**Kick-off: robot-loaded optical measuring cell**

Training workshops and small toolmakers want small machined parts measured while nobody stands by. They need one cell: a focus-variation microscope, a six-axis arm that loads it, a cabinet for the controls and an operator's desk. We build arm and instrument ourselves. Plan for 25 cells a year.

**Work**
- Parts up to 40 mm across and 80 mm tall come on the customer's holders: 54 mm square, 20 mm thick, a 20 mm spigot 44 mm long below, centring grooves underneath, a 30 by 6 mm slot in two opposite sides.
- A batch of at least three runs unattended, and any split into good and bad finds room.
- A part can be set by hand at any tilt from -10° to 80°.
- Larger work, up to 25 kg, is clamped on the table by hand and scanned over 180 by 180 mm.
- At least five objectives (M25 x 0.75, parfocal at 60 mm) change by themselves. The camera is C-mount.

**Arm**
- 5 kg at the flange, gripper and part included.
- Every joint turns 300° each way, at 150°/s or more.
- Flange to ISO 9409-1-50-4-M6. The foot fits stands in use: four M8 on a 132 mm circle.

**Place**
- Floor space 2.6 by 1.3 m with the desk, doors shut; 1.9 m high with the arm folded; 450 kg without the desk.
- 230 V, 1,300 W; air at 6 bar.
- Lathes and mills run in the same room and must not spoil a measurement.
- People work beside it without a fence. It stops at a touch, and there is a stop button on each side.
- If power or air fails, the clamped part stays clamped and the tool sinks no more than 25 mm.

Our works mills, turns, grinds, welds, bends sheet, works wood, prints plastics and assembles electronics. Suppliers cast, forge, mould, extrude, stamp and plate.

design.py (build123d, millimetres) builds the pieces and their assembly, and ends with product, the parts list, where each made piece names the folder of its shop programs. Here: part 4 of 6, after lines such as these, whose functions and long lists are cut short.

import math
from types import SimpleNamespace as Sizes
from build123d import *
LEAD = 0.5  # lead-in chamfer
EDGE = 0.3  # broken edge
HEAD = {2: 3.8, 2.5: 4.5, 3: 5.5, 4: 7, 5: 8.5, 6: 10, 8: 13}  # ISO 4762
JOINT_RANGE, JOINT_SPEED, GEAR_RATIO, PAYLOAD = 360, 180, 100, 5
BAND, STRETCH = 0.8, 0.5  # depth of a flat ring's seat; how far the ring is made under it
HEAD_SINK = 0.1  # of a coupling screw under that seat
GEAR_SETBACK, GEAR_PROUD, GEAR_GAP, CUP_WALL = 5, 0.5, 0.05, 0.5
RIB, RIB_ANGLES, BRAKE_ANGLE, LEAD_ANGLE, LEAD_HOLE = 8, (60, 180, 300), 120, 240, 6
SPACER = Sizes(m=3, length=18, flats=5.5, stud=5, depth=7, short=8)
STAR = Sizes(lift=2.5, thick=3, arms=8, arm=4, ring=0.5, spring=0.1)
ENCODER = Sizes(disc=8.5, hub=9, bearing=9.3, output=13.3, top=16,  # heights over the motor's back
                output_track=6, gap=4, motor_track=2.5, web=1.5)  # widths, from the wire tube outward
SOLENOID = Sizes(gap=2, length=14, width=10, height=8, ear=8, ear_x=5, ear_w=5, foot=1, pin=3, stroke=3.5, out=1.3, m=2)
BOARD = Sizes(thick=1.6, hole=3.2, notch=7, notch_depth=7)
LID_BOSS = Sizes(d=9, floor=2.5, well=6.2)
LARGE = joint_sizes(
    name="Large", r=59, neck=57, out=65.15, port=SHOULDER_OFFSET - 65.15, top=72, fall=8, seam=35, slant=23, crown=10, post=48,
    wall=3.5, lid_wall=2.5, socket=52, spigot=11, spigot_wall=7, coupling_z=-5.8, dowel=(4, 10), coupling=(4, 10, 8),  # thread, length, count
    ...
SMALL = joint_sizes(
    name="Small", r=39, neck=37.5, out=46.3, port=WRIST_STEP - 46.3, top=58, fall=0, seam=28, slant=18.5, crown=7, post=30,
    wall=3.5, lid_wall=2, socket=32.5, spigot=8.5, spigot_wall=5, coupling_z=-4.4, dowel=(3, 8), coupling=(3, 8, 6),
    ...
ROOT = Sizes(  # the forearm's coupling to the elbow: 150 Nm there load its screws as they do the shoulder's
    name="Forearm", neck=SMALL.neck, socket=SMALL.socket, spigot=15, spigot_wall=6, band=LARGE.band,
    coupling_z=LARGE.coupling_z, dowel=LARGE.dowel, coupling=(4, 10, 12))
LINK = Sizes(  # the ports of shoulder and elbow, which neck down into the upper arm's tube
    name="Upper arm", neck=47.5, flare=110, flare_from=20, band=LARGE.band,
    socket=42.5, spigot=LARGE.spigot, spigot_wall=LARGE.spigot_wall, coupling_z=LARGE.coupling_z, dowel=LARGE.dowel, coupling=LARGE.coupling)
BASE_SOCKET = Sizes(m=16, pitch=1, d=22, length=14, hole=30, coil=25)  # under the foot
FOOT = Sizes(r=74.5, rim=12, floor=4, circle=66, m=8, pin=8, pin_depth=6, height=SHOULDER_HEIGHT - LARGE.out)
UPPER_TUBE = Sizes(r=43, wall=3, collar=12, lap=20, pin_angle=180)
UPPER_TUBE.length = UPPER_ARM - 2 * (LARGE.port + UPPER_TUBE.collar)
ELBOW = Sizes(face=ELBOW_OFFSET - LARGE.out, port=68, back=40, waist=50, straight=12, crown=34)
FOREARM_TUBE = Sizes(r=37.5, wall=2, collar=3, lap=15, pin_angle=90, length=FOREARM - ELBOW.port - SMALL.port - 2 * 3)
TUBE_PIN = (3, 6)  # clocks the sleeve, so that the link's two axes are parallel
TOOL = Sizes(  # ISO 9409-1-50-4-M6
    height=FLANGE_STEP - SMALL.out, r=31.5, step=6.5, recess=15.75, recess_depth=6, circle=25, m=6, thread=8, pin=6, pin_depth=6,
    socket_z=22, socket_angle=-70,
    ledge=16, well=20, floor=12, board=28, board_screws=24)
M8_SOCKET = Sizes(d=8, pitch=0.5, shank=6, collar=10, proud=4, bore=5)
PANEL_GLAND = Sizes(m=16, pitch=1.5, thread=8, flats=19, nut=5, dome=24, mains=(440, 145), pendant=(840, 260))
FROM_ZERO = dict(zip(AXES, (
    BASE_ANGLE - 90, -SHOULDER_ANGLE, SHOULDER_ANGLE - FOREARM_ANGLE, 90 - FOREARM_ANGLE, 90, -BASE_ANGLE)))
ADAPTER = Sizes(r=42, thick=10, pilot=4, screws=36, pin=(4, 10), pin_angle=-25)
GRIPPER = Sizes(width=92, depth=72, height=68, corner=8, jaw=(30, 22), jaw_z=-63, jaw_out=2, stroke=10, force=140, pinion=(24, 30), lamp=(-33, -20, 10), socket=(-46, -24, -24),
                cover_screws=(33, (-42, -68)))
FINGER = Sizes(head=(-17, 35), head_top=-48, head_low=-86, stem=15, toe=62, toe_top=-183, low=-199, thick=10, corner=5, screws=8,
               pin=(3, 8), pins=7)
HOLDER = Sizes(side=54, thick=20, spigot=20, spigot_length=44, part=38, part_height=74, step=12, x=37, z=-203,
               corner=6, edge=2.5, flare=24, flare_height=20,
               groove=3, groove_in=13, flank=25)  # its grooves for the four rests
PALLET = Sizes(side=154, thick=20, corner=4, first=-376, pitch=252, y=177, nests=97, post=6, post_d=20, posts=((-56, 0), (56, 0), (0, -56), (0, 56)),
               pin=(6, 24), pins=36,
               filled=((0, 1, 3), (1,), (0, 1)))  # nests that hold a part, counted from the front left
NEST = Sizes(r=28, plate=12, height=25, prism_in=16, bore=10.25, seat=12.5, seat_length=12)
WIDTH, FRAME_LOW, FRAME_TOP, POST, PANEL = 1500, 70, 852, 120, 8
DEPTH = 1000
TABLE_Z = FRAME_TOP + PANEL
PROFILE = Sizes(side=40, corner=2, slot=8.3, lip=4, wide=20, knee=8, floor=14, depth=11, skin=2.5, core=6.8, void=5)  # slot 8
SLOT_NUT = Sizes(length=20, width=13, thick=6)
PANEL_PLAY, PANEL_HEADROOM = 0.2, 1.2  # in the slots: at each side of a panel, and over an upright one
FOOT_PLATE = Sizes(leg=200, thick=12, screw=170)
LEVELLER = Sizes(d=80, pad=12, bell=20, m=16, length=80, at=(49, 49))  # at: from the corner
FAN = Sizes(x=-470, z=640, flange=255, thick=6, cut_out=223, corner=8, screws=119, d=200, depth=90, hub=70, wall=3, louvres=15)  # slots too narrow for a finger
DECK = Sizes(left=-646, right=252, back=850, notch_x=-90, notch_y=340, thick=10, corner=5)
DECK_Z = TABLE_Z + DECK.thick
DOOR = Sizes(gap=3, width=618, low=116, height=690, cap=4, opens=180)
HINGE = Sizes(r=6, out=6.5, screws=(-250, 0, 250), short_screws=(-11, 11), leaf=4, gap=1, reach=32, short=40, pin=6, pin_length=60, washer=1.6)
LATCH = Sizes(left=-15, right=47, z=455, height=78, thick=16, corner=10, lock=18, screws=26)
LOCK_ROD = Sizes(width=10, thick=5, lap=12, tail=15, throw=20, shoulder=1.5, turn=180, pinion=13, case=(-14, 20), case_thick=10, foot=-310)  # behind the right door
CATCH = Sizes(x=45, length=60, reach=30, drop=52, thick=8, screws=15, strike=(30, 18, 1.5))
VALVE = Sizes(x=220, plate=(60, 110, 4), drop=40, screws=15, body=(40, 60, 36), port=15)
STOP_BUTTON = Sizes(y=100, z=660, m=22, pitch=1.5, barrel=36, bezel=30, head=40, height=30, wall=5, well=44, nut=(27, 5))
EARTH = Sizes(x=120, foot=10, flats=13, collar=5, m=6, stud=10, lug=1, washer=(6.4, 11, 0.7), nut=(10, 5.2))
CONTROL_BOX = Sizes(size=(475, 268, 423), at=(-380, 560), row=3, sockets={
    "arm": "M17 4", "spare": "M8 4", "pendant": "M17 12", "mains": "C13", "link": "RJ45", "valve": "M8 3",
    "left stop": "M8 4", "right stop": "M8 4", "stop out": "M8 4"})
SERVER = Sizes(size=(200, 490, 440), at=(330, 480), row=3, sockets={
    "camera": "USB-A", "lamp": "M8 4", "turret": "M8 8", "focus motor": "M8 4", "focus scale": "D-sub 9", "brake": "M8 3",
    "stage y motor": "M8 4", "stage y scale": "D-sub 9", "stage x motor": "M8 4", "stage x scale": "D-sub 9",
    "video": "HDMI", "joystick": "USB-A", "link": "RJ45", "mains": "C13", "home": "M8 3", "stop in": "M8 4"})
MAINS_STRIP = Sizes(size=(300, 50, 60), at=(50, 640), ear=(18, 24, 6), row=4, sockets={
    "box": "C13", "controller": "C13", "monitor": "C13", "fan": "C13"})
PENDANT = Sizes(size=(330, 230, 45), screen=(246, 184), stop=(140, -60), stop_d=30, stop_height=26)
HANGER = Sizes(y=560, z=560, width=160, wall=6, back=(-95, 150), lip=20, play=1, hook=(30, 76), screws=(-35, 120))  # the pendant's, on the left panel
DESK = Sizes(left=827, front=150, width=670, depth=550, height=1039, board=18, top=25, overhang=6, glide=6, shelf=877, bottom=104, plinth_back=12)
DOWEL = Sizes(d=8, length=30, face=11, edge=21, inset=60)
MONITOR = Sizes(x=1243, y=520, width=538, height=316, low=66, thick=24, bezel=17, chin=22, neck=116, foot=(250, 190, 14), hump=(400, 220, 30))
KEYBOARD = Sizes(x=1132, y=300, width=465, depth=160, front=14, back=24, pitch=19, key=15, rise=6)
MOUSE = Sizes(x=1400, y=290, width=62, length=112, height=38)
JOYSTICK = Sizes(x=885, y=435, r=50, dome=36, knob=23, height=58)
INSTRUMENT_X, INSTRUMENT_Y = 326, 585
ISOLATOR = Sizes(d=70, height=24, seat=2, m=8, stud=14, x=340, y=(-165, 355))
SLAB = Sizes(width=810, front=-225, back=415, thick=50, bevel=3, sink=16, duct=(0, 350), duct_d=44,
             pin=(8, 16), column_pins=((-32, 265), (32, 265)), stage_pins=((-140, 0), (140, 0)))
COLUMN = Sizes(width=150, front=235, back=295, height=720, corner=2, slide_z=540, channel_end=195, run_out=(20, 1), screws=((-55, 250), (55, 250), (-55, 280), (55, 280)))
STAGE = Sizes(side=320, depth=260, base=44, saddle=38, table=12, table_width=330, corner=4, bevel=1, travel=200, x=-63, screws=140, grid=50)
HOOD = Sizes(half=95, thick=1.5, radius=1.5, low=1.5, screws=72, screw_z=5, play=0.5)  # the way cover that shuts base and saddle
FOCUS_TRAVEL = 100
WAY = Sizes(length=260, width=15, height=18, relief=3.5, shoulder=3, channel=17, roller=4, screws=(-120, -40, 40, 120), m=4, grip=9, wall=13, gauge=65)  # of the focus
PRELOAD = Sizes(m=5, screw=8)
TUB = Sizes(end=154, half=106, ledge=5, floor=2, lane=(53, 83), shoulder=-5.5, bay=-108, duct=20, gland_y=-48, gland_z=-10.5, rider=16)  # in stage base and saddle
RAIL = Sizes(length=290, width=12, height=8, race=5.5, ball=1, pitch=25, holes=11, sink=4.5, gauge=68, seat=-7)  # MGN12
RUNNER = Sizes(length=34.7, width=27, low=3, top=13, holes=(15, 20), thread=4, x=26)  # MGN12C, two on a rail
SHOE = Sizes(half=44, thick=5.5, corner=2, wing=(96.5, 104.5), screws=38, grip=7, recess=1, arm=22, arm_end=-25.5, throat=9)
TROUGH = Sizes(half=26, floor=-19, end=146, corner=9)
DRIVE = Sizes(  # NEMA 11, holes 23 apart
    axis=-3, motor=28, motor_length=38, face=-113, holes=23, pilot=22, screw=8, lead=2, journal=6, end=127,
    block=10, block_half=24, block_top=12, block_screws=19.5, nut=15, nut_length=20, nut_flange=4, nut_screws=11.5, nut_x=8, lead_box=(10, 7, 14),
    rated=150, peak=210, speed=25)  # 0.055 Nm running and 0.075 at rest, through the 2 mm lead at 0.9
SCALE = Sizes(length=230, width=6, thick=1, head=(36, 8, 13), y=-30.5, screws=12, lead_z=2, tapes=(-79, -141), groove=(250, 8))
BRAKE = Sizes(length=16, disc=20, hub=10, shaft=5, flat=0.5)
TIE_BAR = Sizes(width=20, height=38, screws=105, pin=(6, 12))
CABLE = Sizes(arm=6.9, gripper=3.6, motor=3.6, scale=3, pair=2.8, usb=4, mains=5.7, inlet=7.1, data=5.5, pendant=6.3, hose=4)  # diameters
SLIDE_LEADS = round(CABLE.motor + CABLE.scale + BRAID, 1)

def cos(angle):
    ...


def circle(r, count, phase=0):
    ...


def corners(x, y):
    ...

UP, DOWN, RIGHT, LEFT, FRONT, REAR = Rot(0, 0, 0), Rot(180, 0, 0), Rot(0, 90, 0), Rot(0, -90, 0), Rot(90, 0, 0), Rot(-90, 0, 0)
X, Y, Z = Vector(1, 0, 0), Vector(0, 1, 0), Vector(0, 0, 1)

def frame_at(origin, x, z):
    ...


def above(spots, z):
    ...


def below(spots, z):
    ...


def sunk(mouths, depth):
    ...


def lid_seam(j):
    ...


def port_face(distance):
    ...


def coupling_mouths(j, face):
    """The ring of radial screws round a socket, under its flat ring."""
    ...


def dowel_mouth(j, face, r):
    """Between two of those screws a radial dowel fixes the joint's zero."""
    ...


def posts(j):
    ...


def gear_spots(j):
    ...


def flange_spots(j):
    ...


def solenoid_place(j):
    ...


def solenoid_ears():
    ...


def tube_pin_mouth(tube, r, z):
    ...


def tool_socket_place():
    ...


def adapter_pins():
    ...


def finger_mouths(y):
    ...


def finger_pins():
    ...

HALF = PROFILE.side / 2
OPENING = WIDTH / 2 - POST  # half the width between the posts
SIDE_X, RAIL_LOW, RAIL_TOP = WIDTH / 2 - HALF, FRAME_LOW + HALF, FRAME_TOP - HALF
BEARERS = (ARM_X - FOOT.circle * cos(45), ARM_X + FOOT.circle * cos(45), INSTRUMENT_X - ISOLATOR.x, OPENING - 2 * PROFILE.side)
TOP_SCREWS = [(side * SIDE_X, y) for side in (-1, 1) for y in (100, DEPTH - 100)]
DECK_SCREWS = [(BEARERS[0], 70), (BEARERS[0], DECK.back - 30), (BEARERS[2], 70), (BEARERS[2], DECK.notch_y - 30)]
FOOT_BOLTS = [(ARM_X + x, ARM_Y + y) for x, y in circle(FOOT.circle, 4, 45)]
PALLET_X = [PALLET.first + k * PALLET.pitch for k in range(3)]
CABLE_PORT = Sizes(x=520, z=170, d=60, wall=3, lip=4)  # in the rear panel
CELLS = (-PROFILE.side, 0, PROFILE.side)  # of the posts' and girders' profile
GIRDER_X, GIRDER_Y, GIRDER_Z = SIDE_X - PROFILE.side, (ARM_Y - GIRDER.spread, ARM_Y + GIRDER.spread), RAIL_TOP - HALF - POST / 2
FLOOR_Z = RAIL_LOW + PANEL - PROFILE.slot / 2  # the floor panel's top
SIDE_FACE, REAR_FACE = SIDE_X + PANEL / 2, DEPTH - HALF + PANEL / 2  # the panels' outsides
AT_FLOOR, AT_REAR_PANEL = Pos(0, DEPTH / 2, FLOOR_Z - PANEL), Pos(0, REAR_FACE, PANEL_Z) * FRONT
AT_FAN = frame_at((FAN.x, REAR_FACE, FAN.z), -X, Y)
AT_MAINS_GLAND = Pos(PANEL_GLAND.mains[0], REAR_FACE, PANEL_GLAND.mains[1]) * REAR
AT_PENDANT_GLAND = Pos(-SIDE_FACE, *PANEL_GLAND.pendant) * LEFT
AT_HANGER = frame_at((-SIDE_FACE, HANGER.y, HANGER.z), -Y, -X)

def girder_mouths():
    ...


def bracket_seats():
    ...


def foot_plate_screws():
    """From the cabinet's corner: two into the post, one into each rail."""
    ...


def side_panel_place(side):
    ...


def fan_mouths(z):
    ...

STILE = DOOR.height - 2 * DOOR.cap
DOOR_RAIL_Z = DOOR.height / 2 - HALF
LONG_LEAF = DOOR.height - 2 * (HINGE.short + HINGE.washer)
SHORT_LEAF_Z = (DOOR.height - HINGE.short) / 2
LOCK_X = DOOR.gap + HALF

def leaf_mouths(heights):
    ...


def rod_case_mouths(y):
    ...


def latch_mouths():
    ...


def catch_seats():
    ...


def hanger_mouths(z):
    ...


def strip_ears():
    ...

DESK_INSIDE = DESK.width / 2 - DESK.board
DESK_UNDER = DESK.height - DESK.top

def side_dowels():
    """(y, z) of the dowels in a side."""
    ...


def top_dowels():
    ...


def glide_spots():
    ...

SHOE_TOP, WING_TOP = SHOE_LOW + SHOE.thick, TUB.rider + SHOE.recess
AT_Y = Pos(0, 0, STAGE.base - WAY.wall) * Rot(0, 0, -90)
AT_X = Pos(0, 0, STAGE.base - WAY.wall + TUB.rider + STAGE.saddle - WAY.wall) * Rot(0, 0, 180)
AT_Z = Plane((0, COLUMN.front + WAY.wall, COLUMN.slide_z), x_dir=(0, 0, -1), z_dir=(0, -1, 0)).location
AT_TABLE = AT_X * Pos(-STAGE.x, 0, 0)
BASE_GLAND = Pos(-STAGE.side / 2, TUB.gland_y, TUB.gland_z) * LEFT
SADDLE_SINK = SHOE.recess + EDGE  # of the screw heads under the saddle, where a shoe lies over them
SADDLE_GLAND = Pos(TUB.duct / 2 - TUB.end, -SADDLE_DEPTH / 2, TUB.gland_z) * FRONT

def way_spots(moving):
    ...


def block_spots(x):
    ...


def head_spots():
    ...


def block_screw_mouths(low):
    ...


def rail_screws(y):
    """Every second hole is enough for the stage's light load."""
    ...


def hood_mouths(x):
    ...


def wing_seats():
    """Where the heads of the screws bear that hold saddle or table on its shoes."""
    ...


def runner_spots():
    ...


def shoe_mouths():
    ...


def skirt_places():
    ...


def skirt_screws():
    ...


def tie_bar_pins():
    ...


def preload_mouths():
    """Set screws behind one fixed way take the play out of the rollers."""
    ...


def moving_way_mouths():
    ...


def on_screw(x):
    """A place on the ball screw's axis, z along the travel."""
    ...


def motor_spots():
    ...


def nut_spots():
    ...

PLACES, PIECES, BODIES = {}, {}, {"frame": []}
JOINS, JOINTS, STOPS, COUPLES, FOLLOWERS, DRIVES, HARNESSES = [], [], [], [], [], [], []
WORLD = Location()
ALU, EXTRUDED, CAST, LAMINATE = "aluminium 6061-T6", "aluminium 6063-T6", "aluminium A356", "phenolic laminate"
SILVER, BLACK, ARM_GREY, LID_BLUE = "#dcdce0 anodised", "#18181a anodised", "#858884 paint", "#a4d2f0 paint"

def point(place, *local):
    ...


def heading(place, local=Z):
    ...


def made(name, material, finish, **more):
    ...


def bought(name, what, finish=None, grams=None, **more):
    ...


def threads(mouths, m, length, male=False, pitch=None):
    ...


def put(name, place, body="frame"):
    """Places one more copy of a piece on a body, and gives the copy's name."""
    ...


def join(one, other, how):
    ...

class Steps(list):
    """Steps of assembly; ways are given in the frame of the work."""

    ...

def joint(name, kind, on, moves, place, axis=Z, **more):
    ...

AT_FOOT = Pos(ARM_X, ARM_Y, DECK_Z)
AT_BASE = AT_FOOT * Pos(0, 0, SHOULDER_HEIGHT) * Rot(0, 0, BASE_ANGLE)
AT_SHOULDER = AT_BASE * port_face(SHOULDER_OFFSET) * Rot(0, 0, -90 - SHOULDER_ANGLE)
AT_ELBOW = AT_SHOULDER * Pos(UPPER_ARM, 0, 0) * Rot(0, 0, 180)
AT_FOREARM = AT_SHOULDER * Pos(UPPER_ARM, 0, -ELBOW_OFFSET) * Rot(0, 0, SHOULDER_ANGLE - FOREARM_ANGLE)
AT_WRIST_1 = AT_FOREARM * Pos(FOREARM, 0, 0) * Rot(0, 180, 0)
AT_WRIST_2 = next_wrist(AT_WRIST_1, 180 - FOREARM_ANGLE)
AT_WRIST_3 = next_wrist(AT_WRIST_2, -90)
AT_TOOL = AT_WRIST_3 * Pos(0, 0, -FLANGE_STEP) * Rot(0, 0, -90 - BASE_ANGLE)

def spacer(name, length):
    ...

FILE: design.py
def build_joint(name, j, frame, socket, case, output, carried=False, casting=None):
    """One joint, built aside. socket: the face that its output couples to; carried: the housing is the side that moves."""
    size, large, rotor = j.name, j is LARGE, f"{name} rotor"
    pick = lambda big, small: big if large else small
    gear = f"strain wave gear unit size {pick(25, 14)}, {GEAR_RATIO}:1, hollow, with crossed roller output bearing"
    motor = f"frameless brushless motor {2 * j.stator:g} x {j.stator_length}, 48 V, {pick('1.4 Nm, 4.5 Nm peak', '0.3 Nm, 0.9 Nm peak')}"
    brake = "pull solenoid 12 V 2 W with spring-extended brake pin"
    clocked = frame.inverse() * socket * Pos(0, 0, j.out)
    s = Steps(frame, case)

    housing = s.fit(made(casting or f"{size} housing", CAST, ARM_GREY))
    stator = s.fit(bought(f"{size} stator", motor, "copper", pick(400, 75)), way=-Z)
    s.fit(bought(f"{size} bearing spring", f"wave washer for bearing {j.bearing}, strip 0.3, free height 2.5", "steel", material="spring steel"), Pos(0, 0, j.roof + j.bearing_width), -Z)
    rear = s.bearing(j.bearing, Pos(0, 0, j.roof), -Z, rotor, case)
    spindle = Steps(frame, rotor)
    shaft = spindle.fit(made(f"{size} rotor shaft", "alloy steel 42CrMo4", "steel"))
    magnets = spindle.fit(bought(f"{size} rotor", motor, "dark grey steel", pick(170, 30)), way=-Z)
    s.group(f"{name} spindle", spindle, -Z, 120)
    shield = Steps(frame, case)
    plate = shield.fit(made(f"{size} bearing plate", ALU, "aluminium"))
    front = shield.bearing(j.bearing, Pos(0, 0, j.front_bearing), Z, rotor, case)
    s.group(f"{name} bearing plate", shield, -Z)
    # Brake star and wave generator are pressed on while both ends of the shaft lie open to an anvil; then the cup is turned on over the cam.
    star_z = j.back + STAR.lift
    clutch = s.fit(bought(f"{size} tolerance ring", f"tolerance ring {2 * j.tail:g} x {STAR.thick}, the brake's slip clutch", "steel", material="spring steel", flexible=True),
                   Pos(0, 0, star_z), Z, body=rotor)
    star = s.fit(made(f"{size} brake star", "wear steel 450 HB", "blackened steel"), Pos(0, 0, star_z) * Rot(0, 0, BRAKE_ANGLE + 180 / STAR.arms), Z, body=rotor)
    cam = s.fit(bought(f"{size} wave generator", gear, "steel", pick(150, 35)), way=-Z, body=rotor)
    unit = s.bring([
        s.place(bought(f"{size} circular spline", gear, "steel", pick(420, 120))),
        s.place(bought(f"{size} gear outer race", gear, "steel", pick(400, 115))),
        s.place(bought(f"{size} gear inner race", gear, "steel", pick(400, 115),
                       threads=threads(below(flange_spots(j), j.output_face), j.flange_screws[0], j.flange_screws[1] - j.flange_web + 2)), clocked, output),
        s.place(bought(f"{size} flexspline", gear, "steel", pick(70, 20)), clocked, output)], -Z)
    s.cap_screws(*j.gear_screws[:2], sunk(below(gear_spots(j), j.gear_low), j.gear_screws[0] + LEAD))
    hub = Steps(frame * clocked, output)
    flange = hub.fit(made(f"{size} output flange", "aluminium 7075-T6", "aluminium"))
    tube = hub.fit(made(f"{size} wire tube", ALU, "aluminium"), way=Z)
    seal = hub.fit(made(f"{size} slide ring", "PTFE", "white plastic"), Pos(0, 0, -j.out), Z, 120)
    s.group(f"{name} output", hub, -Z, 120)
    s.cap_screws(*j.flange_screws[:2], [clocked * seat for seat in below(flange_spots(j), j.recess)], output)

    coil, pin = s.bring([s.place(bought("Brake solenoid", brake, "zinc steel", 9), solenoid_place(j)),
                         s.place(bought("Brake pin", brake, "steel", 1), solenoid_place(j), f"{name} brake pin")], Z)
    s.cap_screws(SOLENOID.m, 4, [solenoid_place(j) * ear for ear in above(solenoid_ears(), SOLENOID.foot)])
    fast = s.fit(bought(f"{size} motor encoder ring", f"magnetic encoder ring on a steel hub, bore {2 * j.tail:g}", "dark grey steel", pick(34, 27), material="steel"), way=Z, body=rotor)
    # This bearing centres the wire tube, and its lips keep the gear's grease from encoders and brake.
    steady = s.bearing(j.tube_bearing, Pos(0, 0, j.back + ENCODER.bearing), Z, output, rotor, what=f"thin ball bearing {j.tube_bearing}-2RS")
    slow = s.fit(bought(f"{size} output encoder ring", f"absolute magnetic encoder ring, bore {2 * j.tube:g}", "dark grey steel", pick(5, 3)), way=Z, body=output)
    s.fit_all(spacer("Board spacer", SPACER.length), above(posts(j), j.back), Z)
    board = s.fit(made(f"{size} drive board", "FR4", "green"), Pos(0, 0, j.board_z), Z)
    spacers = s.fit_all(spacer("Lid spacer", SPACER.short), above(posts(j), j.board_z + BOARD.thick), Z)

    for one, other in ((stator, housing), (magnets, shaft), (front[1], plate), (fast, shaft), (slow, tube)):
        join(one, other, "glue")
    for one, other in ((rear[0], shaft), (front[0], shaft), (cam, shaft), (clutch, shaft), (star, clutch), (seal, flange), (tube, flange), (steady[0], tube)):
        join(one, other, "press")  # the star slips on its ring when the pin stops it at speed
    joint(name, "hinge", *((output, case) if carried else (case, output)), frame * Pos(0, 0, j.gear_low + j.race_width / 2),
          range=[end - FROM_ZERO[name] for end in (-JOINT_RANGE, JOINT_RANGE)])
    joint(rotor, "hinge", case, rotor, frame)
    joint(f"{name} brake", "slide", case, f"{name} brake pin", frame * solenoid_place(j) * Pos(0, 0, SOLENOID.height / 2), -X, range=[0, SOLENOID.stroke])
    COUPLES.append({"follows": rotor, "drive": name, "ratio": GEAR_RATIO if carried else -GEAR_RATIO, "between": [cam, unit[3]], "unit": True})
    DRIVES.append({"joint": name, "by": [stator, magnets], "rated": j.rated, "peak": j.peak, "speed": JOINT_SPEED, "brake": True})
    DRIVES.append({"joint": f"{name} brake", "by": [coil, pin], "rated": 1, "peak": 3, "speed": 200})
    return Sizes(name=name, j=j, frame=frame, case=case, steps=s, housing=housing, stator=stator, coil=coil, board=board, last=spacers[-1])


def couple(order, j, face, host, body):
    """Pins and screws a socket to the spigot in it, and stretches the flat ring over the heads."""
    order.dowels(*j.dowel, [dowel_mouth(j, face, j.neck - BAND)], j.dowel[1] + EDGE, host, body)
    order.sunk_screws(*j.coupling[:2], coupling_mouths(j, face), body, HEAD_SINK)
    ring = put(made(f"{j.name} flat ring", "rubber NBR", "#767975 rubber"), face, body)
    order.append({"put": [ring], "in_place": "opened"})
    join(ring, host, "press")  # it holds by its own stretch


def build_tube(name, ends, tube, near, far):
    s = Steps(near, name.lower())
    pipe = s.fit(made(f"{name} tube", ALU, "aluminium"), Pos(0, 0, tube.collar))
    for end, place, way in zip(ends, (WORLD, near.inverse() * far), (-Z, Z)):
        join(s.fit(made(f"{name} {end}", ALU, "aluminium"), place, way), pipe, "glue")
        s.dowels(*TUBE_PIN, [place * tube_pin_mouth(tube, tube.r, tube.collar + tube.lap / 2)], TUBE_PIN[1], pipe)
    return s


def build_arm(order):
    port = lambda frame, j: frame * port_face(j.port)
    out_of = lambda face: Vector(heading(face))
    foot_face, elbow_face, tool_face = AT_FOOT * Pos(0, 0, FOOT.height), AT_FOREARM * Pos(0, 0, ELBOW.face), AT_TOOL * Pos(0, 0, TOOL.height)
    base = build_joint("base", LARGE, AT_BASE, foot_face, "shoulder link", "frame", carried=True)
    shoulder = build_joint("shoulder", LARGE, AT_SHOULDER, port(AT_BASE, LARGE), "upper arm", "shoulder link", carried=True, casting="Upper arm housing")
    elbow = build_joint("elbow", LARGE, AT_ELBOW, elbow_face, "upper arm", "forearm", casting="Upper arm housing")
    wrist_1 = build_joint("wrist 1", SMALL, AT_WRIST_1, port(AT_WRIST_2, SMALL), "forearm", "wrist link 1")
    wrist_2 = build_joint("wrist 2", SMALL, AT_WRIST_2, port(AT_WRIST_3, SMALL), "wrist link 1", "wrist link 2")
    wrist_3 = build_joint("wrist 3", SMALL, AT_WRIST_3, tool_face, "wrist link 2", "tool")

    for pin in order.pins(FOOT.pin, 16, [AT_FOOT * spot for spot in above(circle(FOOT.circle, 2, 90), FOOT.pin_depth - 16)], Z):
        join(pin, "Deck-1", "press")
    s = Steps(AT_FOOT)
    foot = s.fit(made("Arm foot", ALU, "aluminium"))
    s.drive_in(bought("Base socket", "M17 panel socket, 4 pins, with leads", "nickel", 30,
                      threads=threads([UP], BASE_SOCKET.m, FOOT.floor, True, BASE_SOCKET.pitch)), [DOWN], 20)
    order.group("arm foot", s, Z)
    order.cap_screws(FOOT.m, 40, [AT_FOOT * seat for seat in above(circle(FOOT.circle, 4, 45), FOOT.rim)])
    order.group("base joint", base.steps, Z)
    couple(order, LARGE, foot_face, foot, "frame")
    order.group("shoulder joint", shoulder.steps, out_of(port(AT_BASE, LARGE)))
    couple(order, LARGE, port(AT_BASE, LARGE), base.housing, base.case)
    near, far = port(AT_SHOULDER, LARGE), port(AT_ELBOW, LARGE)
    order.group("upper arm tube", build_tube("Upper arm", ("tube end", "tube end"), UPPER_TUBE, near, far), out_of(near))
    couple(order, LINK, near, shoulder.housing, "upper arm")
    order.group("elbow joint", elbow.steps, -out_of(far))
    couple(order, LINK, far, elbow.housing, "upper arm")
    counterpart = order.fit(made("Elbow counterpart", CAST, ARM_GREY), AT_FOREARM, -out_of(elbow_face), body="forearm")
    couple(order, LARGE, elbow_face, counterpart, "forearm")
    near, far = port(AT_FOREARM, ELBOW), port(AT_WRIST_1, SMALL)
    order.group("forearm tube", build_tube("Forearm", ("root", "tube end"), FOREARM_TUBE, near, far), out_of(near))
    couple(order, ROOT, near, counterpart, "forearm")
    for wrist in (wrist_1, wrist_2, wrist_3):
        order.group(f"{wrist.name} joint", wrist.steps, -out_of(port(wrist.frame, SMALL)))
        couple(order, SMALL, port(wrist.frame, SMALL), wrist.housing, wrist.case)

    s = Steps(AT_TOOL, "tool")
    flange = s.fit(made("Tool flange", ALU, "aluminium"))
    s.fit(made("Tool board", "FR4", "green"), Pos(0, 0, TOOL.ledge) * Rot(0, 0, TOOL.socket_angle), Z)
    s.cap_screws(3, 6, above(circle(TOOL.board_screws, 2, TOOL.socket_angle + 90), TOOL.ledge + BOARD.thick))
    s.drive_in(bought("Tool socket", "M8 panel socket, 8 pins, with leads", "nickel", 6,
                      threads=threads([WORLD], M8_SOCKET.d, M8_SOCKET.shank, True, M8_SOCKET.pitch)), [tool_socket_place()], 20)
    order.group("tool flange", s, -Z)
    couple(order, SMALL, tool_face, flange, "tool")

    modules = [base, shoulder, elbow, wrist_1, wrist_2, wrist_3]
    for m in modules:
        s = Steps(m.frame, m.case)
        gasket = s.fit(made(f"{m.j.name} lid gasket", "foam", "black rubber"), lid_seam(m.j).location, Z, 60)
        join(gasket, m.housing, "glue")
        s.fit(made(f"{m.j.name} lid", "PA12", LID_BLUE), way=Z, travel=60)
        s.cap_screws(SPACER.m, 8, above(posts(m.j), m.j.boss_z + LID_BOSS.floor), well=100)
        order += s
    return modules


def build_gripper(order):
    g, unit = GRIPPER, "servo motor parallel gripper 24 V 0.5 A, 140 N, self-locking drive, rack and pinion jaws"
    plate = Steps(AT_TOOL, "tool")
    adapter = plate.fit(made("Gripper adapter", ALU, BLACK))
    join(plate.pins(TOOL.pin, 12, [Pos(0, TOOL.circle, TOOL.pin_depth - 13)], Z)[0], adapter, "press")
    plate.dowels(*ADAPTER.pin, adapter_pins(), ADAPTER.pin[1] / 2 + 1, adapter)
    s = Steps(AT_TOOL, "tool")
    s.group("gripper adapter", plate, -Z)
    s.cap_screws(TOOL.m, 10, sunk(below(circle(TOOL.circle, 4, 45), -ADAPTER.thick), TOOL.m + EDGE))
    face = g.depth / 2 + g.jaw_out
    jaw = bought("Gripper jaw", unit, "steel", 60, threads=threads(finger_mouths(-face), 5, 12))
    case, pinion, _, front, rear = s.bring([
        s.place(bought("Gripper", unit, BLACK, 610)),
        s.place(bought("Gripper rotor", unit, "steel", 70), Pos(0, 0, g.jaw_z + g.jaw[1] / 2 + GEAR_GAP), "gripper rotor"),
        s.place(bought("Gripper lamp", unit, "#30e060 plastic", 1), Pos(g.lamp[0], -g.depth / 2, g.lamp[1]) * FRONT),
        s.place(jaw, body="front jaw"), s.place(jaw, Rot(0, 0, 180), "rear jaw")], -Z)
    s.cap_screws(5, 20, below(circle(ADAPTER.screws, 2), -ADAPTER.thick - 12), well=g.height)
    for name, turn in (("Rear", 180), ("Front", 0)):
        finger = Steps(AT_TOOL * Rot(0, 0, turn + 180) * Pos(0, face, 0) * FRONT, f"{name.lower()} jaw")
        blade = finger.fit(made(f"{name} finger", ALU, "aluminium"))
        finger.dowels(*FINGER.pin, above(finger_pins(), 0), FINGER.pin[1] / 2 + 1, blade)
        s.group(f"{name.lower()} finger", finger, -Y * round(cos(turn)), 10)
        s.cap_screws(5, 14, [Rot(0, 0, turn) * seat for seat in finger_mouths(-face - FINGER.thick / 2)], f"{name.lower()} jaw")
        if turn:
            s.fit(holder(), Pos(HOLDER.x, 0, HOLDER.z), -Y, 60)
    order += s
    # At 0 the holder stops the jaws, 2 mm short of the end of their stroke
    joint("grip", "slide", "tool", "front jaw", AT_TOOL * Pos(0, 0, g.jaw_z), -Y, range=[0, g.stroke])
    joint("rear jaw", "slide", "tool", "rear jaw", AT_TOOL * Pos(0, 0, g.jaw_z), Y, range=[0, g.stroke])
    joint("gripper rotor", "hinge", "tool", "gripper rotor", AT_TOOL)
    travel = math.pi * g.pinion[0] / 360  # of a rack, for a degree of the pinion
    COUPLES.append({"follows": "gripper rotor", "drive": "grip", "ratio": 1 / travel, "between": [pinion, front], "unit": True})
    COUPLES.append({"follows": "rear jaw", "drive": "gripper rotor", "ratio": travel, "between": [rear, pinion], "unit": True})
    DRIVES.append({"joint": "grip", "by": [case, pinion], "rated": g.force, "peak": g.force, "speed": 40, "brake": True})  # it locks itself


def holder():
    return bought("Holder with part", "workpiece on a 54 mm zero-point holder with chucking spigot, centring grooves and gripper slots", "aluminium", 620, prop=True)


# ---------------------------------------------------------------- cabinet
def nut_under(face_point, out, along):
    """A slot nut behind the lips of the slot whose face holds that point."""
    return frame_at(Vector(face_point) - out * PROFILE.lip, along, out)


def slot_nut(m=8):
    name = "Slot nut" if m == 8 else "Hinge nut"
    return bought(name, f"slot nut for slot 8, M{m}", "zinc steel", material="steel", threads=threads([UP], m, SLOT_NUT.thick))

def with_nuts(order, label, name, place, nuts, way, travel=100):
    """A profile with its slot nuts slid in from the end, fitted as a group."""
    s = Steps(order.frame, order.body)
    profile = s.fit(made(name, EXTRUDED, SILVER), place)
    for m, nut in sorted(nuts, key=lambda item: (place.inverse() * item[1]).position.Z):
        s.fit(slot_nut(m), nut, Vector(heading(place)), WIDTH)
    order.group(label, s, way, travel)
    return profile


def bracket_corners():
    """(x of a top cross rail, the side of it on which its brackets stand)."""
    return [(-SIDE_X, 1), (BEARERS[0], -1), (BEARERS[1], 1), (BEARERS[2], -1), (BEARERS[3], -1), (SIDE_X, -1)]


def build_end_frame(label, inward):
    """Two posts, two long rails and two foot plates; inward is 1 for the front, -1 for the back."""
    s, face = Steps(), DEPTH / 2 - inward * DEPTH / 2
    y, inside = face + inward * HALF, face + inward * PROFILE.side
    hinge_z = [DOOR.low + DOOR.height / 2 + side * SHORT_LEAF_Z + z for side in (-1, 1) for z in HINGE.short_screws] * (inward > 0)
    nuts = [(8, nut_under((side * (WIDTH / 2 - FOOT_PLATE.screw), y, FRAME_LOW), -Z, X)) for side in (-1, 1)]
    with_nuts(s, f"{label} bottom rail", "Long rail", frame_at((inward * OPENING, y, RAIL_LOW), Z, -X * inward), nuts, None)
    if inward < 0:
        s.fit(made("Rear panel", LAMINATE, PANEL_BLUE), AT_REAR_PANEL, Z)
    spots = [x + side * PROFILE.side for x, side in bracket_corners()[1:-1]] + ([CATCH.x - CATCH.screws, CATCH.x + CATCH.screws] if inward > 0 else [EARTH.x, VALVE.x - VALVE.screws, VALVE.x + VALVE.screws])
    nuts = [(8, nut_under((x, inside, RAIL_TOP), Y * inward, X)) for x in spots]
    with_nuts(s, f"{label} top rail", "Long rail", frame_at((inward * OPENING, y, RAIL_TOP), Z, -X * inward), nuts, Z)
    for side in (-1, 1):
        nuts = [(8, nut_under((side * (SIDE_X - PROFILE.side), inside, RAIL_TOP), Y * inward, Z))]
        nuts += [(8, nut_under((side * (GIRDER_X - PROFILE.side), inside, GIRDER_Z + z), Y * inward, Z)) for z in CELLS[::2]]
        nuts += [(4, nut_under((side * OPENING, y, z), -X * side, Z)) for z in hinge_z]
        with_nuts(s, f"{label} post {side}", "Corner post", frame_at((side * (OPENING + POST / 2), y, FRAME_LOW), X * inward, Z), nuts, X * side)
        s.cap_screws(8, 130, [frame_at((side * (WIDTH / 2 - PROFILE.depth), y, RAIL_TOP), Y, X * side)])
        up = -side * inward  # the plate lies this way up
        plate = frame_at((side * WIDTH / 2, face, FRAME_LOW - FOOT_PLATE.thick * (up > 0)), -X * side, Z * up)
        s.fit(made("Foot plate", "mild steel S235", "#dcdce0 paint"), plate, -Z, 20)
        under = lambda spots: below([point(plate, *spot, 0)[:2] for spot in spots], FRAME_LOW - FOOT_PLATE.thick)
        s.cap_screws(8, 30, under(foot_plate_screws()[:2]))
        s.cap_screws(8, 22, under(foot_plate_screws()[2:3]))
        stem, foot = under([LEVELLER.at])[0], Steps()
        foot.fit(bought("Levelling foot", "levelling foot 80 mm, M16 stem", "chrome", 620,
                        threads=threads([Pos(0, 0, LEVELLER.length)], LEVELLER.m, LEVELLER.length - LEVELLER.bell - 10, male=True)), Pos(stem.position.X, stem.position.Y, 0))
        foot.fit(bought("Lock nut", f"ISO4035 M{LEVELLER.m}"), stem, Z)
        s.group(f"{label} foot {side}", foot, -Z, 40)
    return s


def build_door(order, side):
    label = "left door" if side < 0 else "right door"
    z, pin_x = DOOR.low + DOOR.height / 2, side * (OPENING - HINGE.leaf - HINGE.gap / 2)
    near, far = side * (DOOR.gap + HALF), side * (DOOR.gap + DOOR.width - HALF)
    leaf = lambda height, toward: frame_at((pin_x, -HINGE.out, height), X * toward, Z * toward)
    s = Steps(body=label)
    s.fit(made("Door panel", LAMINATE, PANEL_BLUE), Pos((near + far) / 2, HALF + PANEL / 2, z - PANEL_PLAY) * FRONT)
    for up in (-1, 1):
        s.fit(made("Door rail", EXTRUDED, SILVER), frame_at((min(near, far) + HALF, HALF, z + up * DOOR_RAIL_Z), -Z * up, X), Z * up)
    nuts = [(4, nut_under((far + side * HALF, HALF, z + height), X * side, Z)) for height in HINGE.screws]
    hung = with_nuts(s, f"{label} hinge stile", "Door stile", frame_at((far, HALF, z), X * side, Z), nuts, X * side)
    free = s.fit(made("Latch stile" if side > 0 else "Door stile", EXTRUDED, SILVER), frame_at((near, HALF, z), -X * side, Z), -X * side)
    for stile, x, out in ((hung, far, side), (free, near, -side)):
        s.cap_screws(8, 50, [frame_at((x + out * (HALF - PROFILE.depth), HALF, z + up * DOOR_RAIL_Z), Y, X * out) for up in (-1, 1)])
        for cap in s.drive_in(bought("End cap", "end cap 40 x 40 for slot 8 profile", "#8c8f99 plastic", material="PA6"),
                              [frame_at((x, HALF, z + up * STILE / 2), X, Z * up) for up in (-1, 1)], 20):
            join(cap, stile, "press")
    strike = s.fit(bought("Strike plate", "self-adhesive steel strike plate for a magnetic catch", "zinc steel", material="steel"),
                   Pos(near, PROFILE.side, RAIL_TOP - CATCH.drop + CATCH.strike[1] / 2) * REAR, Y)
    join(strike, free, "glue")
    s.fit(made("Door leaf", EXTRUDED, SILVER), leaf(z, -side), X * side)
    s.sunk_screws(4, 14, [leaf(z, -side) * mouth for mouth in leaf_mouths(HINGE.screws)])
    knuckles = []
    for up in (-1, 1):
        knuckles.append(order.fit(made("Post leaf", EXTRUDED, SILVER), leaf(z + up * SHORT_LEAF_Z, side), -Y))
        order.sunk_screws(4, 14, [leaf(z + up * SHORT_LEAF_Z, side) * mouth for mouth in leaf_mouths(HINGE.short_screws)])
    order += [{"group": label, "steps": list(s)}, {"put": [f"@{label}"], "path": [[-2 * side, 0, 0], [0, -100, 0]]}]
    for up, knuckle in zip((-1, 1), knuckles):
        order.fit(bought("Hinge washer", "NYLON M6"), frame_at((pin_x, -HINGE.out, z + up * LONG_LEAF / 2), X, Z * up), -Y, 30)
        join(order.pins(HINGE.pin, HINGE.pin_length, [frame_at((pin_x, -HINGE.out, z + up * DOOR.height / 2), X, -Z * up)], Z * up)[0], knuckle, "press")
    # Shut, the catch's magnet holds the door; open, it swings free
    joint(label, "hinge", "frame", label, Pos(pin_x, -HINGE.out, z), Z * side, range=[0, DOOR.opens], holds_by="hand",
          after={"lock": LOCK_ROD.turn} | ({"right door": 90} if side < 0 else {}))
    STOPS.append({"joint": label, "at": 0, "between": [strike, "Door catch-1"]})


def fit_doors(order):
    """The rod holds the right door to the frame, and the latch's lap holds the left door behind it. The key lifts the rod; let go, it drops."""
    r, unit = LOCK_ROD, "drop rod lock with key barrel, pinion and rack"
    inside, s = (Steps(Pos(LOCK_X, 0, LATCH.z), "right door") for _ in range(2))
    *through, foot = rod_case_mouths(PROFILE.side + r.case_thick)
    build_door(order, 1)
    case, rod = inside.place(bought("Rod case", unit, "aluminium", 280)), inside.place(bought("Lock rod", unit, "zinc steel", 145), body="lock rod")
    inside.append({"put": [case, rod], "path": [[0, HALF, 0], [-DOOR.width / 2, 0, POST], *TO_THE_DOORS]})
    inside.cap_screws(5, 16, [foot])
    order += inside
    build_door(order, -1)
    _, barrel = s.bring([s.place(bought("Latch", unit, "#c8cad2 paint", 260, threads=threads(latch_mouths(), 5, 11)), Pos(-LOCK_X, 0, 0)),
                         s.place(bought("Lock barrel", unit, "nickel", 80), body="lock barrel")], -Y)
    s.cap_screws(5, 60, through)
    order += s
    joint("lock", "hinge", "right door", "lock barrel", s.frame, -Y, range=[0, r.turn], holds_by="hand")
    joint("lock rod", "slide", "right door", "lock rod", s.frame * Pos((r.pinion + r.width) / 2, PROFILE.side + r.thick / 2, 0), range=[0, r.throw])
    COUPLES.append({"follows": "lock rod", "drive": "lock", "ratio": r.throw / r.turn, "between": [rod, barrel], "unit": True})
    STOPS.extend({"joint": "lock", "at": end, "between": [rod, case]} for end in (0, r.turn))


PANEL_BLUE = "#3366bb plastic"
AT_PENDANT = AT_HANGER * Pos(0, PENDANT.size[1] / 2, HANGER.wall) * Rot(0, 0, 180)
AT_EARTH, AT_VALVE = (Pos(x, DEPTH - PROFILE.side, RAIL_TOP) * FRONT for x in (EARTH.x, VALVE.x))


def stop_place(side):
    return Pos(side * SIDE_FACE, STOP_BUTTON.y, STOP_BUTTON.z) * (RIGHT if side > 0 else LEFT)


def past_the_post(side):
    """The way from a side panel's inside to the doors."""
    return [[-side * (POST + PROFILE.side), 0, 0], *TO_THE_DOORS]


def cable_gland(name, g, d):
    return bought(name, f"cable gland M{g.m} x {g.pitch}, closed to {d} mm", "black plastic", material="PA6", threads=threads([UP], g.m, g.thread, True, g.pitch))


def fit_controls(order):
    """Earth stud and chuck valve on the rear top rail; stop buttons, pendant, fan and glands in the panels."""
    e, b, s = EARTH, STOP_BUTTON, Steps(AT_EARTH)
    ends = threads([UP], 8, e.foot, male=True) + threads([Pos(0, 0, e.collar + e.stud)], e.m, e.stud, male=True)
    s.fit(bought("Earth stud", "earth stud M8 / M6, its collar serrated to cut through anodising", "brass", material="brass", threads=ends), way=Z, travel=30)
    s.fit(bought("Earth lock washer", "serrated lock washer DIN 6798 M6", "zinc steel", material="steel"), Pos(0, 0, e.collar + e.lug), Z, 30)
    s.fit(bought("Earth nut", f"ISO4032 M{e.m}"), Pos(0, 0, e.collar + e.lug + e.washer[2]), Z, 30)
    order += s
    valve = bought("Air valve", "3/2 solenoid valve 24 V 1 W, normally vented, with silencer, bracket and push-in ports 4 mm", "dark grey paint", 160)
    order.fit(valve, AT_VALVE, -Y)
    order.cap_screws(8, 14, [AT_VALVE * seat for seat in above(circle(VALVE.screws, 2), VALVE.plate[2])])
    unit = "emergency stop button 22 mm, two channels, turn to release, with M8 socket"
    for side in (-1, 1):  # by the pallets, and by the desk
        order.fit(bought("Stop button", unit, "#d02018 plastic", 45, threads=threads([UP], b.m, b.barrel, True, b.pitch)), stop_place(side), X * side, 50)
        nut = bought("Stop button nut", "ring nut M22 x 1.5", "black plastic", material="PA6", threads=threads([DOWN], b.m, b.nut[1], pitch=b.pitch))
        order.append({"put": [put(nut, stop_place(side) * Pos(0, 0, -b.wall) * DOWN)], "path": past_the_post(side)})
    order.fit(bought("Cabinet fan", "exhaust fan 230 V 40 W, 300 m3/h, double insulated, with louvre", "#b8babd plastic", 1500), AT_FAN, Y, 120)
    order.cap_screws(5, 14, [AT_FAN * seat for seat in fan_mouths(FAN.thick)])
    order.drive_in(cable_gland("Mains gland", PANEL_GLAND, CABLE.inlet), [AT_MAINS_GLAND], 30)
    order.drive_in(cable_gland("Pendant gland", PANEL_GLAND, CABLE.pendant), [AT_PENDANT_GLAND], 30)
    hanger = order.fit(bought("Pendant hanger", "the teach pendant's wall bracket, with cable hook", "dark grey plastic", material="PA6"), AT_HANGER, -X)
    order.sunk_screws(5, 14, [AT_HANGER * mouth for mouth in hanger_mouths(HANGER.wall)])
    pendant = put(bought("Teach pendant", "teach pendant 12 inch with two-channel emergency stop button", "dark grey plastic", 1500), AT_PENDANT)
    order.append({"put": [pendant], "path": [[0, 0, HANGER.lip + 1], [-100, 0, 0]]})
    join(pendant, hanger, "rests")


def fit_bracket(order, corner):
    order.fit(made("Angle bracket", EXTRUDED, "aluminium"), corner, Z)
    order.cap_screws(8, 14, [corner * seat for seat in bracket_seats()])


def fit_end_brackets(order, x, side, z):
    """Joins both ends of what runs from front to back at x."""
    for inward in (1, -1):
        fit_bracket(order, frame_at((x + side * HALF, DEPTH / 2 - inward * (DEPTH / 2 - PROFILE.side), z), X * side, Z * side * inward))


def build_girders(order):
    """A ladder of the posts' profile, on edge between the posts, carries the bearers of arm and instrument."""
    s = Steps()

    def side_girder(side, way):
        place = frame_at((side * GIRDER_X, PROFILE.side, GIRDER_Z), -Z * side, Y)
        nuts = [(8, nut_under((side * (GIRDER_X - HALF), y, GIRDER_Z + z), -X * side, Y)) for y in (3 * HALF, DEPTH - 3 * HALF) for z in CELLS[::2]]
        with_nuts(s, f"side girder {side}", "Side girder", place, nuts, way)
        return [place * seat for seat in sunk(girder_mouths(), PROFILE.depth)]

    seats = side_girder(-1, None)
    for k, y in enumerate(GIRDER_Y):
        nuts = [(8, nut_under((x + side * PROFILE.side, y, RAIL_TOP - HALF), Z, X)) for x, side in bracket_corners()[1:-1]]
        with_nuts(s, f"long girder {k + 1}", "Long girder", frame_at((HALF - GIRDER_X, y, GIRDER_Z), Z, X), nuts, X)
    s.cap_screws(8, 50, seats)
    s.cap_screws(8, 50, side_girder(1, X))
    order.group("girders", s, Z, 200)
    for side in (-1, 1):
        for z in CELLS[::2]:
            fit_end_brackets(order, side * GIRDER_X, -side, GIRDER_Z + z)


def build_cabinet(order):
    cross = lambda x, z: frame_at((x, PROFILE.side, z), X, Y)
    order.group("back frame", build_end_frame("back", -1))
    order.fit(made("Floor panel", LAMINATE, "#d0d0d4 plastic"), AT_FLOOR, -Y)
    ends = (FOOT_PLATE.screw, DEPTH - FOOT_PLATE.screw)
    for side in (-1, 1):
        x = side * SIDE_X
        with_nuts(order, f"bottom side rail {side}", "Cross rail", cross(x, RAIL_LOW), [(8, nut_under((x, y, FRAME_LOW), -Z, Y)) for y in ends], X * side)
        order.fit(made("Left panel" if side < 0 else "Right panel", LAMINATE, PANEL_BLUE), side_panel_place(side), Z, FRAME_TOP)
    order.group("front frame", build_end_frame("front", 1), -Y, FOOT_PLATE.leg)
    order.cap_screws(8, 22, below([(side * SIDE_X, y) for side in (-1, 1) for y in ends], FRAME_LOW - FOOT_PLATE.thick))
    strip = Pos(*MAINS_STRIP.at, FLOOR_Z)
    order.fit(bought("Mains strip", "socket strip 230 V with covered terminals, main switch, 8 A fuse and IEC outlets", "black plastic", 700), strip, Z, FRAME_TOP)
    order.cap_screws(5, 14, [strip * seat for seat in above(strip_ears(), MAINS_STRIP.ear[2])])
    for name, what, case, finish, grams in (
            ("Control box", "robot control box 230 V, 48 V supply capped at 9 A with 8 A slow fuse and brake chopper, safety board, stop inputs and outputs, mains switch and fuse", CONTROL_BOX, "#b8babd paint", 15000),
            ("Instrument controller", "measuring computer 230 V 700 W with 24 V stepper and lamp drivers, two-channel stop relay, mains switch and fuse", SERVER, BLACK, 16900)):
        join(order.fit(bought(name, what, finish, grams), Pos(*case.at, FLOOR_Z), Z, FRAME_TOP), "Floor panel-1", "rests")
    build_girders(order)
    for k, (x, side) in enumerate(bracket_corners()):
        crossings = GIRDER_Y * (x in BEARERS)
        nuts = [(8, nut_under((x + side * HALF, y, RAIL_TOP), X * side, Y)) for y in (3 * HALF, *crossings, DEPTH - 3 * HALF)]
        nuts += [(8, nut_under((x, y, FRAME_TOP), Z, Y)) for at, y in TOP_SCREWS + DECK_SCREWS + FOOT_BOLTS if abs(at - x) < 1]
        with_nuts(order, f"bearer {k + 1}", "Cross rail", cross(x, RAIL_TOP), nuts, Z)
        fit_end_brackets(order, x, side, RAIL_TOP)
        for y in crossings:
            fit_bracket(order, frame_at((x + side * HALF, y, RAIL_TOP - HALF), X * side, -Y * side))
    catch = Pos(0, PROFILE.side, RAIL_TOP)
    order.fit(bought("Door catch", "double magnetic door catch, 40 N a door", "black plastic", 70), catch, -Z)
    order.cap_screws(8, 18, [catch * seat for seat in catch_seats()])
    fit_controls(order)
    order.fit(made("Table top", LAMINATE, "#f2f1ec plastic"), Pos(0, 0, FRAME_TOP), Z)
    order.sunk_screws(8, 18, above(TOP_SCREWS, TABLE_Z))
    order.fit(made("Deck", ALU, BLACK), Pos(0, 0, TABLE_Z), Z)
    order.sunk_screws(8, 28, above(DECK_SCREWS, DECK_Z))
    grommet = bought("Grommet", "rubber cable grommet 60 mm", "black rubber", material="rubber")
    join(order.fit(grommet, Pos(CABLE_PORT.x, DEPTH - HALF + PANEL / 2, CABLE_PORT.z) * REAR, Y), "Rear panel-1", "press")


def build_pallets(order):
    p = PALLET
    spots = corners(p.nests / 2, p.nests / 2)
    for k, (x, filled) in enumerate(zip(PALLET_X, p.filled)):
        top = Pos(x, p.y, DECK_Z + p.post + p.thick)
        s = Steps(top)
        plate = s.fit(made("Pallet", ALU, BLACK), Pos(0, 0, -p.thick))
        nests = s.fit_all(made("Nest", "aluminium 7075-T6", "aluminium"), above(spots, 0), Z)
        for nest in nests:
            join(nest, plate, "press")
        order.dowels(*p.pin, [top * spot for spot in above(circle(p.pins, 2), -p.thick - p.post)], DECK.thick, "Deck-1")
        order.fit_all(made("Pallet post", ALU, BLACK), [top * spot for spot in above(p.posts, -p.thick - p.post)], Z)
        order.group(f"pallet {k + 1}", s, Z)
        order.cap_screws(6, 25, [top * seat for seat in above(p.posts, -9)])
        for n in filled:
            join(order.fit(holder(), top * Pos(*spots[n], NEST.height - HOLDER.groove), Z), nests[n], "rests")


# ---------------------------------------------------------------- desk
def build_desk(order):
    """Gives the copies that stand beside the cabinet."""
    d, grey, before = DESK, "#c4c7d0 paint", len(BODIES["frame"])
    s = Steps(Pos(d.left + d.width / 2, d.front, 0))
    dowel = bought("Dowel", "fluted beech dowel 8 x 30", "beech", material="beech")
    inside = DOWEL.face - 1

    def side_board(side, way):
        return s.fit(made(f"Desk side {'left' if side < 0 else 'right'}", "MDF", grey), frame_at((side * d.width / 2, 0, 0), Z, -X * side), way)

    def dowels(side):
        return s.fit_all(dowel, [frame_at((side * (DESK_INSIDE + inside), y, z), Z, -X * side) for y, z in side_dowels()], X)

    left, left_dowels = side_board(-1, None), dowels(-1)
    boards = [s.fit(made("Desk shelf", "MDF", grey), Pos(0, 0, z), X) for z in (d.bottom, d.shelf)]
    boards.append(s.fit(made("Desk back", "MDF", grey), Pos(0, d.depth, d.bottom) * FRONT, X, d.width))
    boards.append(s.fit(made("Desk plinth", "MDF", grey), Pos(0, d.plinth_back + d.board, d.glide) * FRONT, X, d.width))
    right_dowels, right = dowels(1), side_board(1, X)
    upper = s.fit_all(dowel, below(top_dowels(), DESK_UNDER + inside), Z)
    top = s.fit(made("Desk top", "MDF", grey), Pos(0, 0, DESK_UNDER), Z)
    glides = s.fit_all(bought("Glide", "self-adhesive furniture glide 16 x 40", "dark grey plastic", material="PA6"), above(glide_spots(), 0), -Z)
    for side, some in ((left, left_dowels), (right, right_dowels)):
        for k, copy in enumerate(some):
            join(copy, side, "glue")
            join(copy, boards[k // 2], "glue")
    for copy, glide, side in zip(upper, glides, (left, left, right, right)):
        for pair in ((copy, side), (copy, top), (glide, side)):
            join(*pair, "glue")
    order.group("desk", s, Z)
    on_desk = lambda unit: Pos(unit.x, unit.y, d.height)
    screen = "LCD monitor 23 inch 230 V 30 W, with stand"
    join(order.bring([order.place(bought("Monitor", screen, "black plastic", 4600), on_desk(MONITOR)),
                      order.place(bought("Screen", screen, "#f0f3f8 plastic", 600), on_desk(MONITOR))], Z)[0], top, "rests")
    for name, what, unit, grams in (("Keyboard", "cordless keyboard", KEYBOARD, 750), ("Mouse", "cordless mouse", MOUSE, 100), ("Joystick", "three-axis USB joystick", JOYSTICK, 450)):
        join(order.fit(bought(name, what, "#2a2a2e plastic", grams), on_desk(unit), Z), top, "rests")
    return BODIES["frame"][before:]


# ---------------------------------------------------------------- instrument
AT_SLAB = Pos(INSTRUMENT_X, INSTRUMENT_Y, TABLE_Z - ISOLATOR.seat + ISOLATOR.height + SLAB.thick)


def build_bed(name, plate, frame, low, floor, at, travel, fixed, moving, under=EDGE):
    """A slide's bed with its drive and read head. at: how far the rider stands from the middle."""
    d, spindle = DRIVE, f"{name} screw"
    unit = "NEMA 11 stepper motor 24 V 0.7 A with integral ball screw 8 x 2, for the focus with a rear shaft"
    s, drive = Steps(frame, fixed), Steps(frame, fixed)
    bed = s.fit(plate)
    taps = threads(above(motor_spots(), 0) + below(motor_spots()[::2], -d.motor_length), 2.5, 6)
    motor, screw = drive.bring([drive.place(bought("Stage motor", unit, "black paint", 130, threads=taps), on_screw(d.face)),
                                drive.place(bought("Focus screw" if name == "focus" else "Ball screw", unit, "steel", 110), on_screw(d.face), spindle)])
    drive.fit(made("Motor block", ALU, "aluminium"), on_screw(d.face), X, STAGE.side)
    drive.cap_screws(2.5, 10, [on_screw(d.face) * seat for seat in above(motor_spots(), d.block - 3)])
    rider = on_screw(d.nut_x + at)
    nut = drive.fit(bought("Ball nut", unit, "steel", 25), rider, X, STAGE.side, moving)
    drive.fit(made("Nut block" if name == "focus" else "Stage nut block", ALU, "aluminium"), rider, X, STAGE.side, moving)
    drive.cap_screws(3, 10, [rider * seat for seat in below(nut_spots(), -d.nut_flange)], moving)
    support = Steps(frame * on_screw(d.end), fixed)
    block = support.fit(made("Bearing block", ALU, "aluminium"))
    inner, outer = support.bearing("626", Pos(0, 0, 2), Z, spindle, fixed)
    join(inner, screw, "press")
    join(outer, block, "glue")
    drive.group(f"{name} end bearing", support, X)
    if name == "focus":
        # Without power the brake holds the screw against the 0.03 Nm of the head's weight.
        back, brake = on_screw(d.face - d.motor_length), "spring-applied brake for NEMA 11, 24 V 3 W, 0.06 Nm"
        drive.bring([drive.place(bought("Focus brake", brake, "zinc steel", 50), back), drive.place(bought("Brake disc", brake, "steel", 10), back, spindle)], -X)
        drive.cap_screws(2.5, 20, [back * seat for seat in below(motor_spots()[::2], -BRAKE.length)])
    s.group(f"{name} drive", drive, Z)
    s.sunk_screws(4, {6: 14, 12: 20, 28: 35}[TROUGH.floor - low], block_screw_mouths(low), under=under)
    head = s.fit(bought("Read head", "optical linear encoder read head 5 V with limit sensors", "dark grey paint", 9), Pos(0, 0, floor), Z)
    s.cap_screws(3, 12, above(head_spots(), floor + SCALE.head[2] - 6))
    joint(name, "slide", fixed, moving, frame * Pos(at, 0, 0), -X, range=[at - travel / 2, at + travel / 2])
    joint(spindle, "hinge", fixed, spindle, frame * on_screw(d.face))
    COUPLES.append({"follows": spindle, "drive": name, "ratio": 360 / d.lead, "between": [screw, nut], "unit": True})
    DRIVES.append({"joint": name, "by": [motor, screw], "rated": d.rated, "peak": d.peak, "speed": d.speed, "brake": name == "focus"})
    return Sizes(name=name, steps=s, bed=bed, motor=motor, head=head, frame=frame, floor=floor)


def build_focus():
    at, ways = -FOCUS_TRAVEL / 2, "crossed roller way set, 260 long, with end stops"
    slide = build_bed("focus", made("Column", ALU, "#8e9096 anodised"), AT_SLAB * AT_Z, COLUMN.front + WAY.wall - COLUMN.back, 0, at, FOCUS_TRAVEL, "frame", "head")
    s = slide.steps
    for turn in (0, 180):
        seat = Rot(0, 0, turn) * Pos(0, WAY.gauge - WAY.width, 0)
        s.bring([s.place(bought("Fixed way", ways, "blackened steel", 420), seat),
                 s.place(bought("Moving way", ways, "blackened steel", 390, threads=threads(moving_way_mouths(), WAY.m, WAY.height - WAY.relief)), Pos(at, 0, 0) * seat, "head")], Z)
    s.set_screws(PRELOAD.m, PRELOAD.screw, sunk(preload_mouths(), COLUMN.width / 2 - WAY.gauge - PRELOAD.screw))
    s.cap_screws(WAY.m, 16, above(way_spots(False), WAY.height - WAY.relief - WAY.m - 1))
    return slide


def build_stage_axis(name, plate, frame, thick, at, fixed, moving, under=EDGE):
    slide = build_bed(name, made(plate, ALU, BLACK), AT_SLAB * frame, WAY.wall - thick, TUB.floor, at, STAGE.travel, fixed, moving, under)
    s, guide = slide.steps, f"linear ball guide MGN12, rail {RAIL.length} long with two preloaded and sealed blocks MGN12C"
    rail = bought("Guide rail", guide, "steel", 190)
    runner = bought("Guide block", guide, "steel", 34, threads=threads(above(runner_spots(), RUNNER.top), 3, RUNNER.thread))
    for side, shoe in ((1, "Drive shoe"), (-1, "Guide shoe")):
        y, place = side * RAIL.gauge, Pos(at, 0, 0) * Rot(0, 0, 90 - 90 * side)
        _, *blocks = s.bring([s.place(rail, Pos(0, y, RAIL.seat)), *[s.place(runner, Pos(at + end * RUNNER.x, y, RAIL.seat), moving) for end in (-1, 1)]], Z)
        for covered in (False, True):
            s.cap_screws(3, 10, above([spot for spot in rail_screws(y) if (abs(spot[0] - at) < SHOE.half + HEAD[3] / 2) == covered], RAIL.seat + RAIL.height - RAIL.sink))
        s[-1]["aside"] = dict.fromkeys(blocks, heading(s.frame, -X * STAGE.travel / 2))  # the blocks are run along to reach the last screws
        s.fit(made(shoe, ALU, BLACK), place, Z, body=moving)
        s.sunk_screws(3, 8, [place * mouth for mouth in shoe_mouths()], moving)
    s.sunk_screws(4, 14, above(block_spots(DRIVE.nut_x + at), SHOE_TOP), moving)
    return slide


def shut_tub(steps):
    steps.fit(made("Way cover", "aluminium 5052-H32", BLACK), way=Z)
    steps.cap_screws(3, 6, hood_mouths(STAGE.side / 2 + HOOD.thick))
    return steps


def stick_scale(steps, plate, face):
    scale = steps.fit(bought("Linear scale", "self-adhesive steel scale tape, 20 micron pitch", "gold", 10, material="steel"), face * Pos(0, SCALE.y, 0), -Z)
    join(scale, plate, "glue")


def build_stage(s):
    """Each axis is a shut box: only the wings of its two shoes come out, through the slots beside the way cover."""
    groove, gland = Pos(0, 0, TUB.rider + SCALE.thick), cable_gland("Stage gland", PANEL_GLAND, SLIDE_LEADS)
    y = build_stage_axis("stage y", "Stage base", AT_Y, STAGE.base, 0, "frame", "saddle")
    y.steps.drive_in(gland, [BASE_GLAND], 20)
    s.group("stage base", shut_tub(y.steps), Z)
    s.cap_screws(8, 50, above(corners(STAGE.screws, STAGE.screws), STAGE.base - 9))

    x = build_stage_axis("stage x", "Stage saddle", AT_X, STAGE.saddle, -STAGE.x, "saddle", "table", SADDLE_SINK)
    x.steps.drive_in(gland, [SADDLE_GLAND], 20)
    stick_scale(x.steps, x.bed, AT_X.inverse() * AT_Y * groove)
    s.group("stage saddle", x.steps, Z)
    s.cap_screws(4, 16, [AT_Y * seat for seat in wing_seats()], "saddle", well=STAGE.saddle)
    s += shut_tub(Steps(x.frame, "saddle"))

    table = Steps(AT_SLAB * AT_TABLE, "table")
    top = table.fit(made("Stage table", ALU, BLACK))
    table.dowels(*TIE_BAR.pin, above(tie_bar_pins(), TUB.rider + STAGE.table), TIE_BAR.pin[1] / 2 + 1, top)
    stick_scale(table, top, groove)
    table.fit_all(made("Table skirt", ALU, BLACK), skirt_places(), -Z)
    table.sunk_screws(3, 20, skirt_screws())
    s.group("stage table", table, Z)
    s.cap_screws(4, 16, [AT_TABLE * seat for seat in wing_seats()], "table")
    return x, y
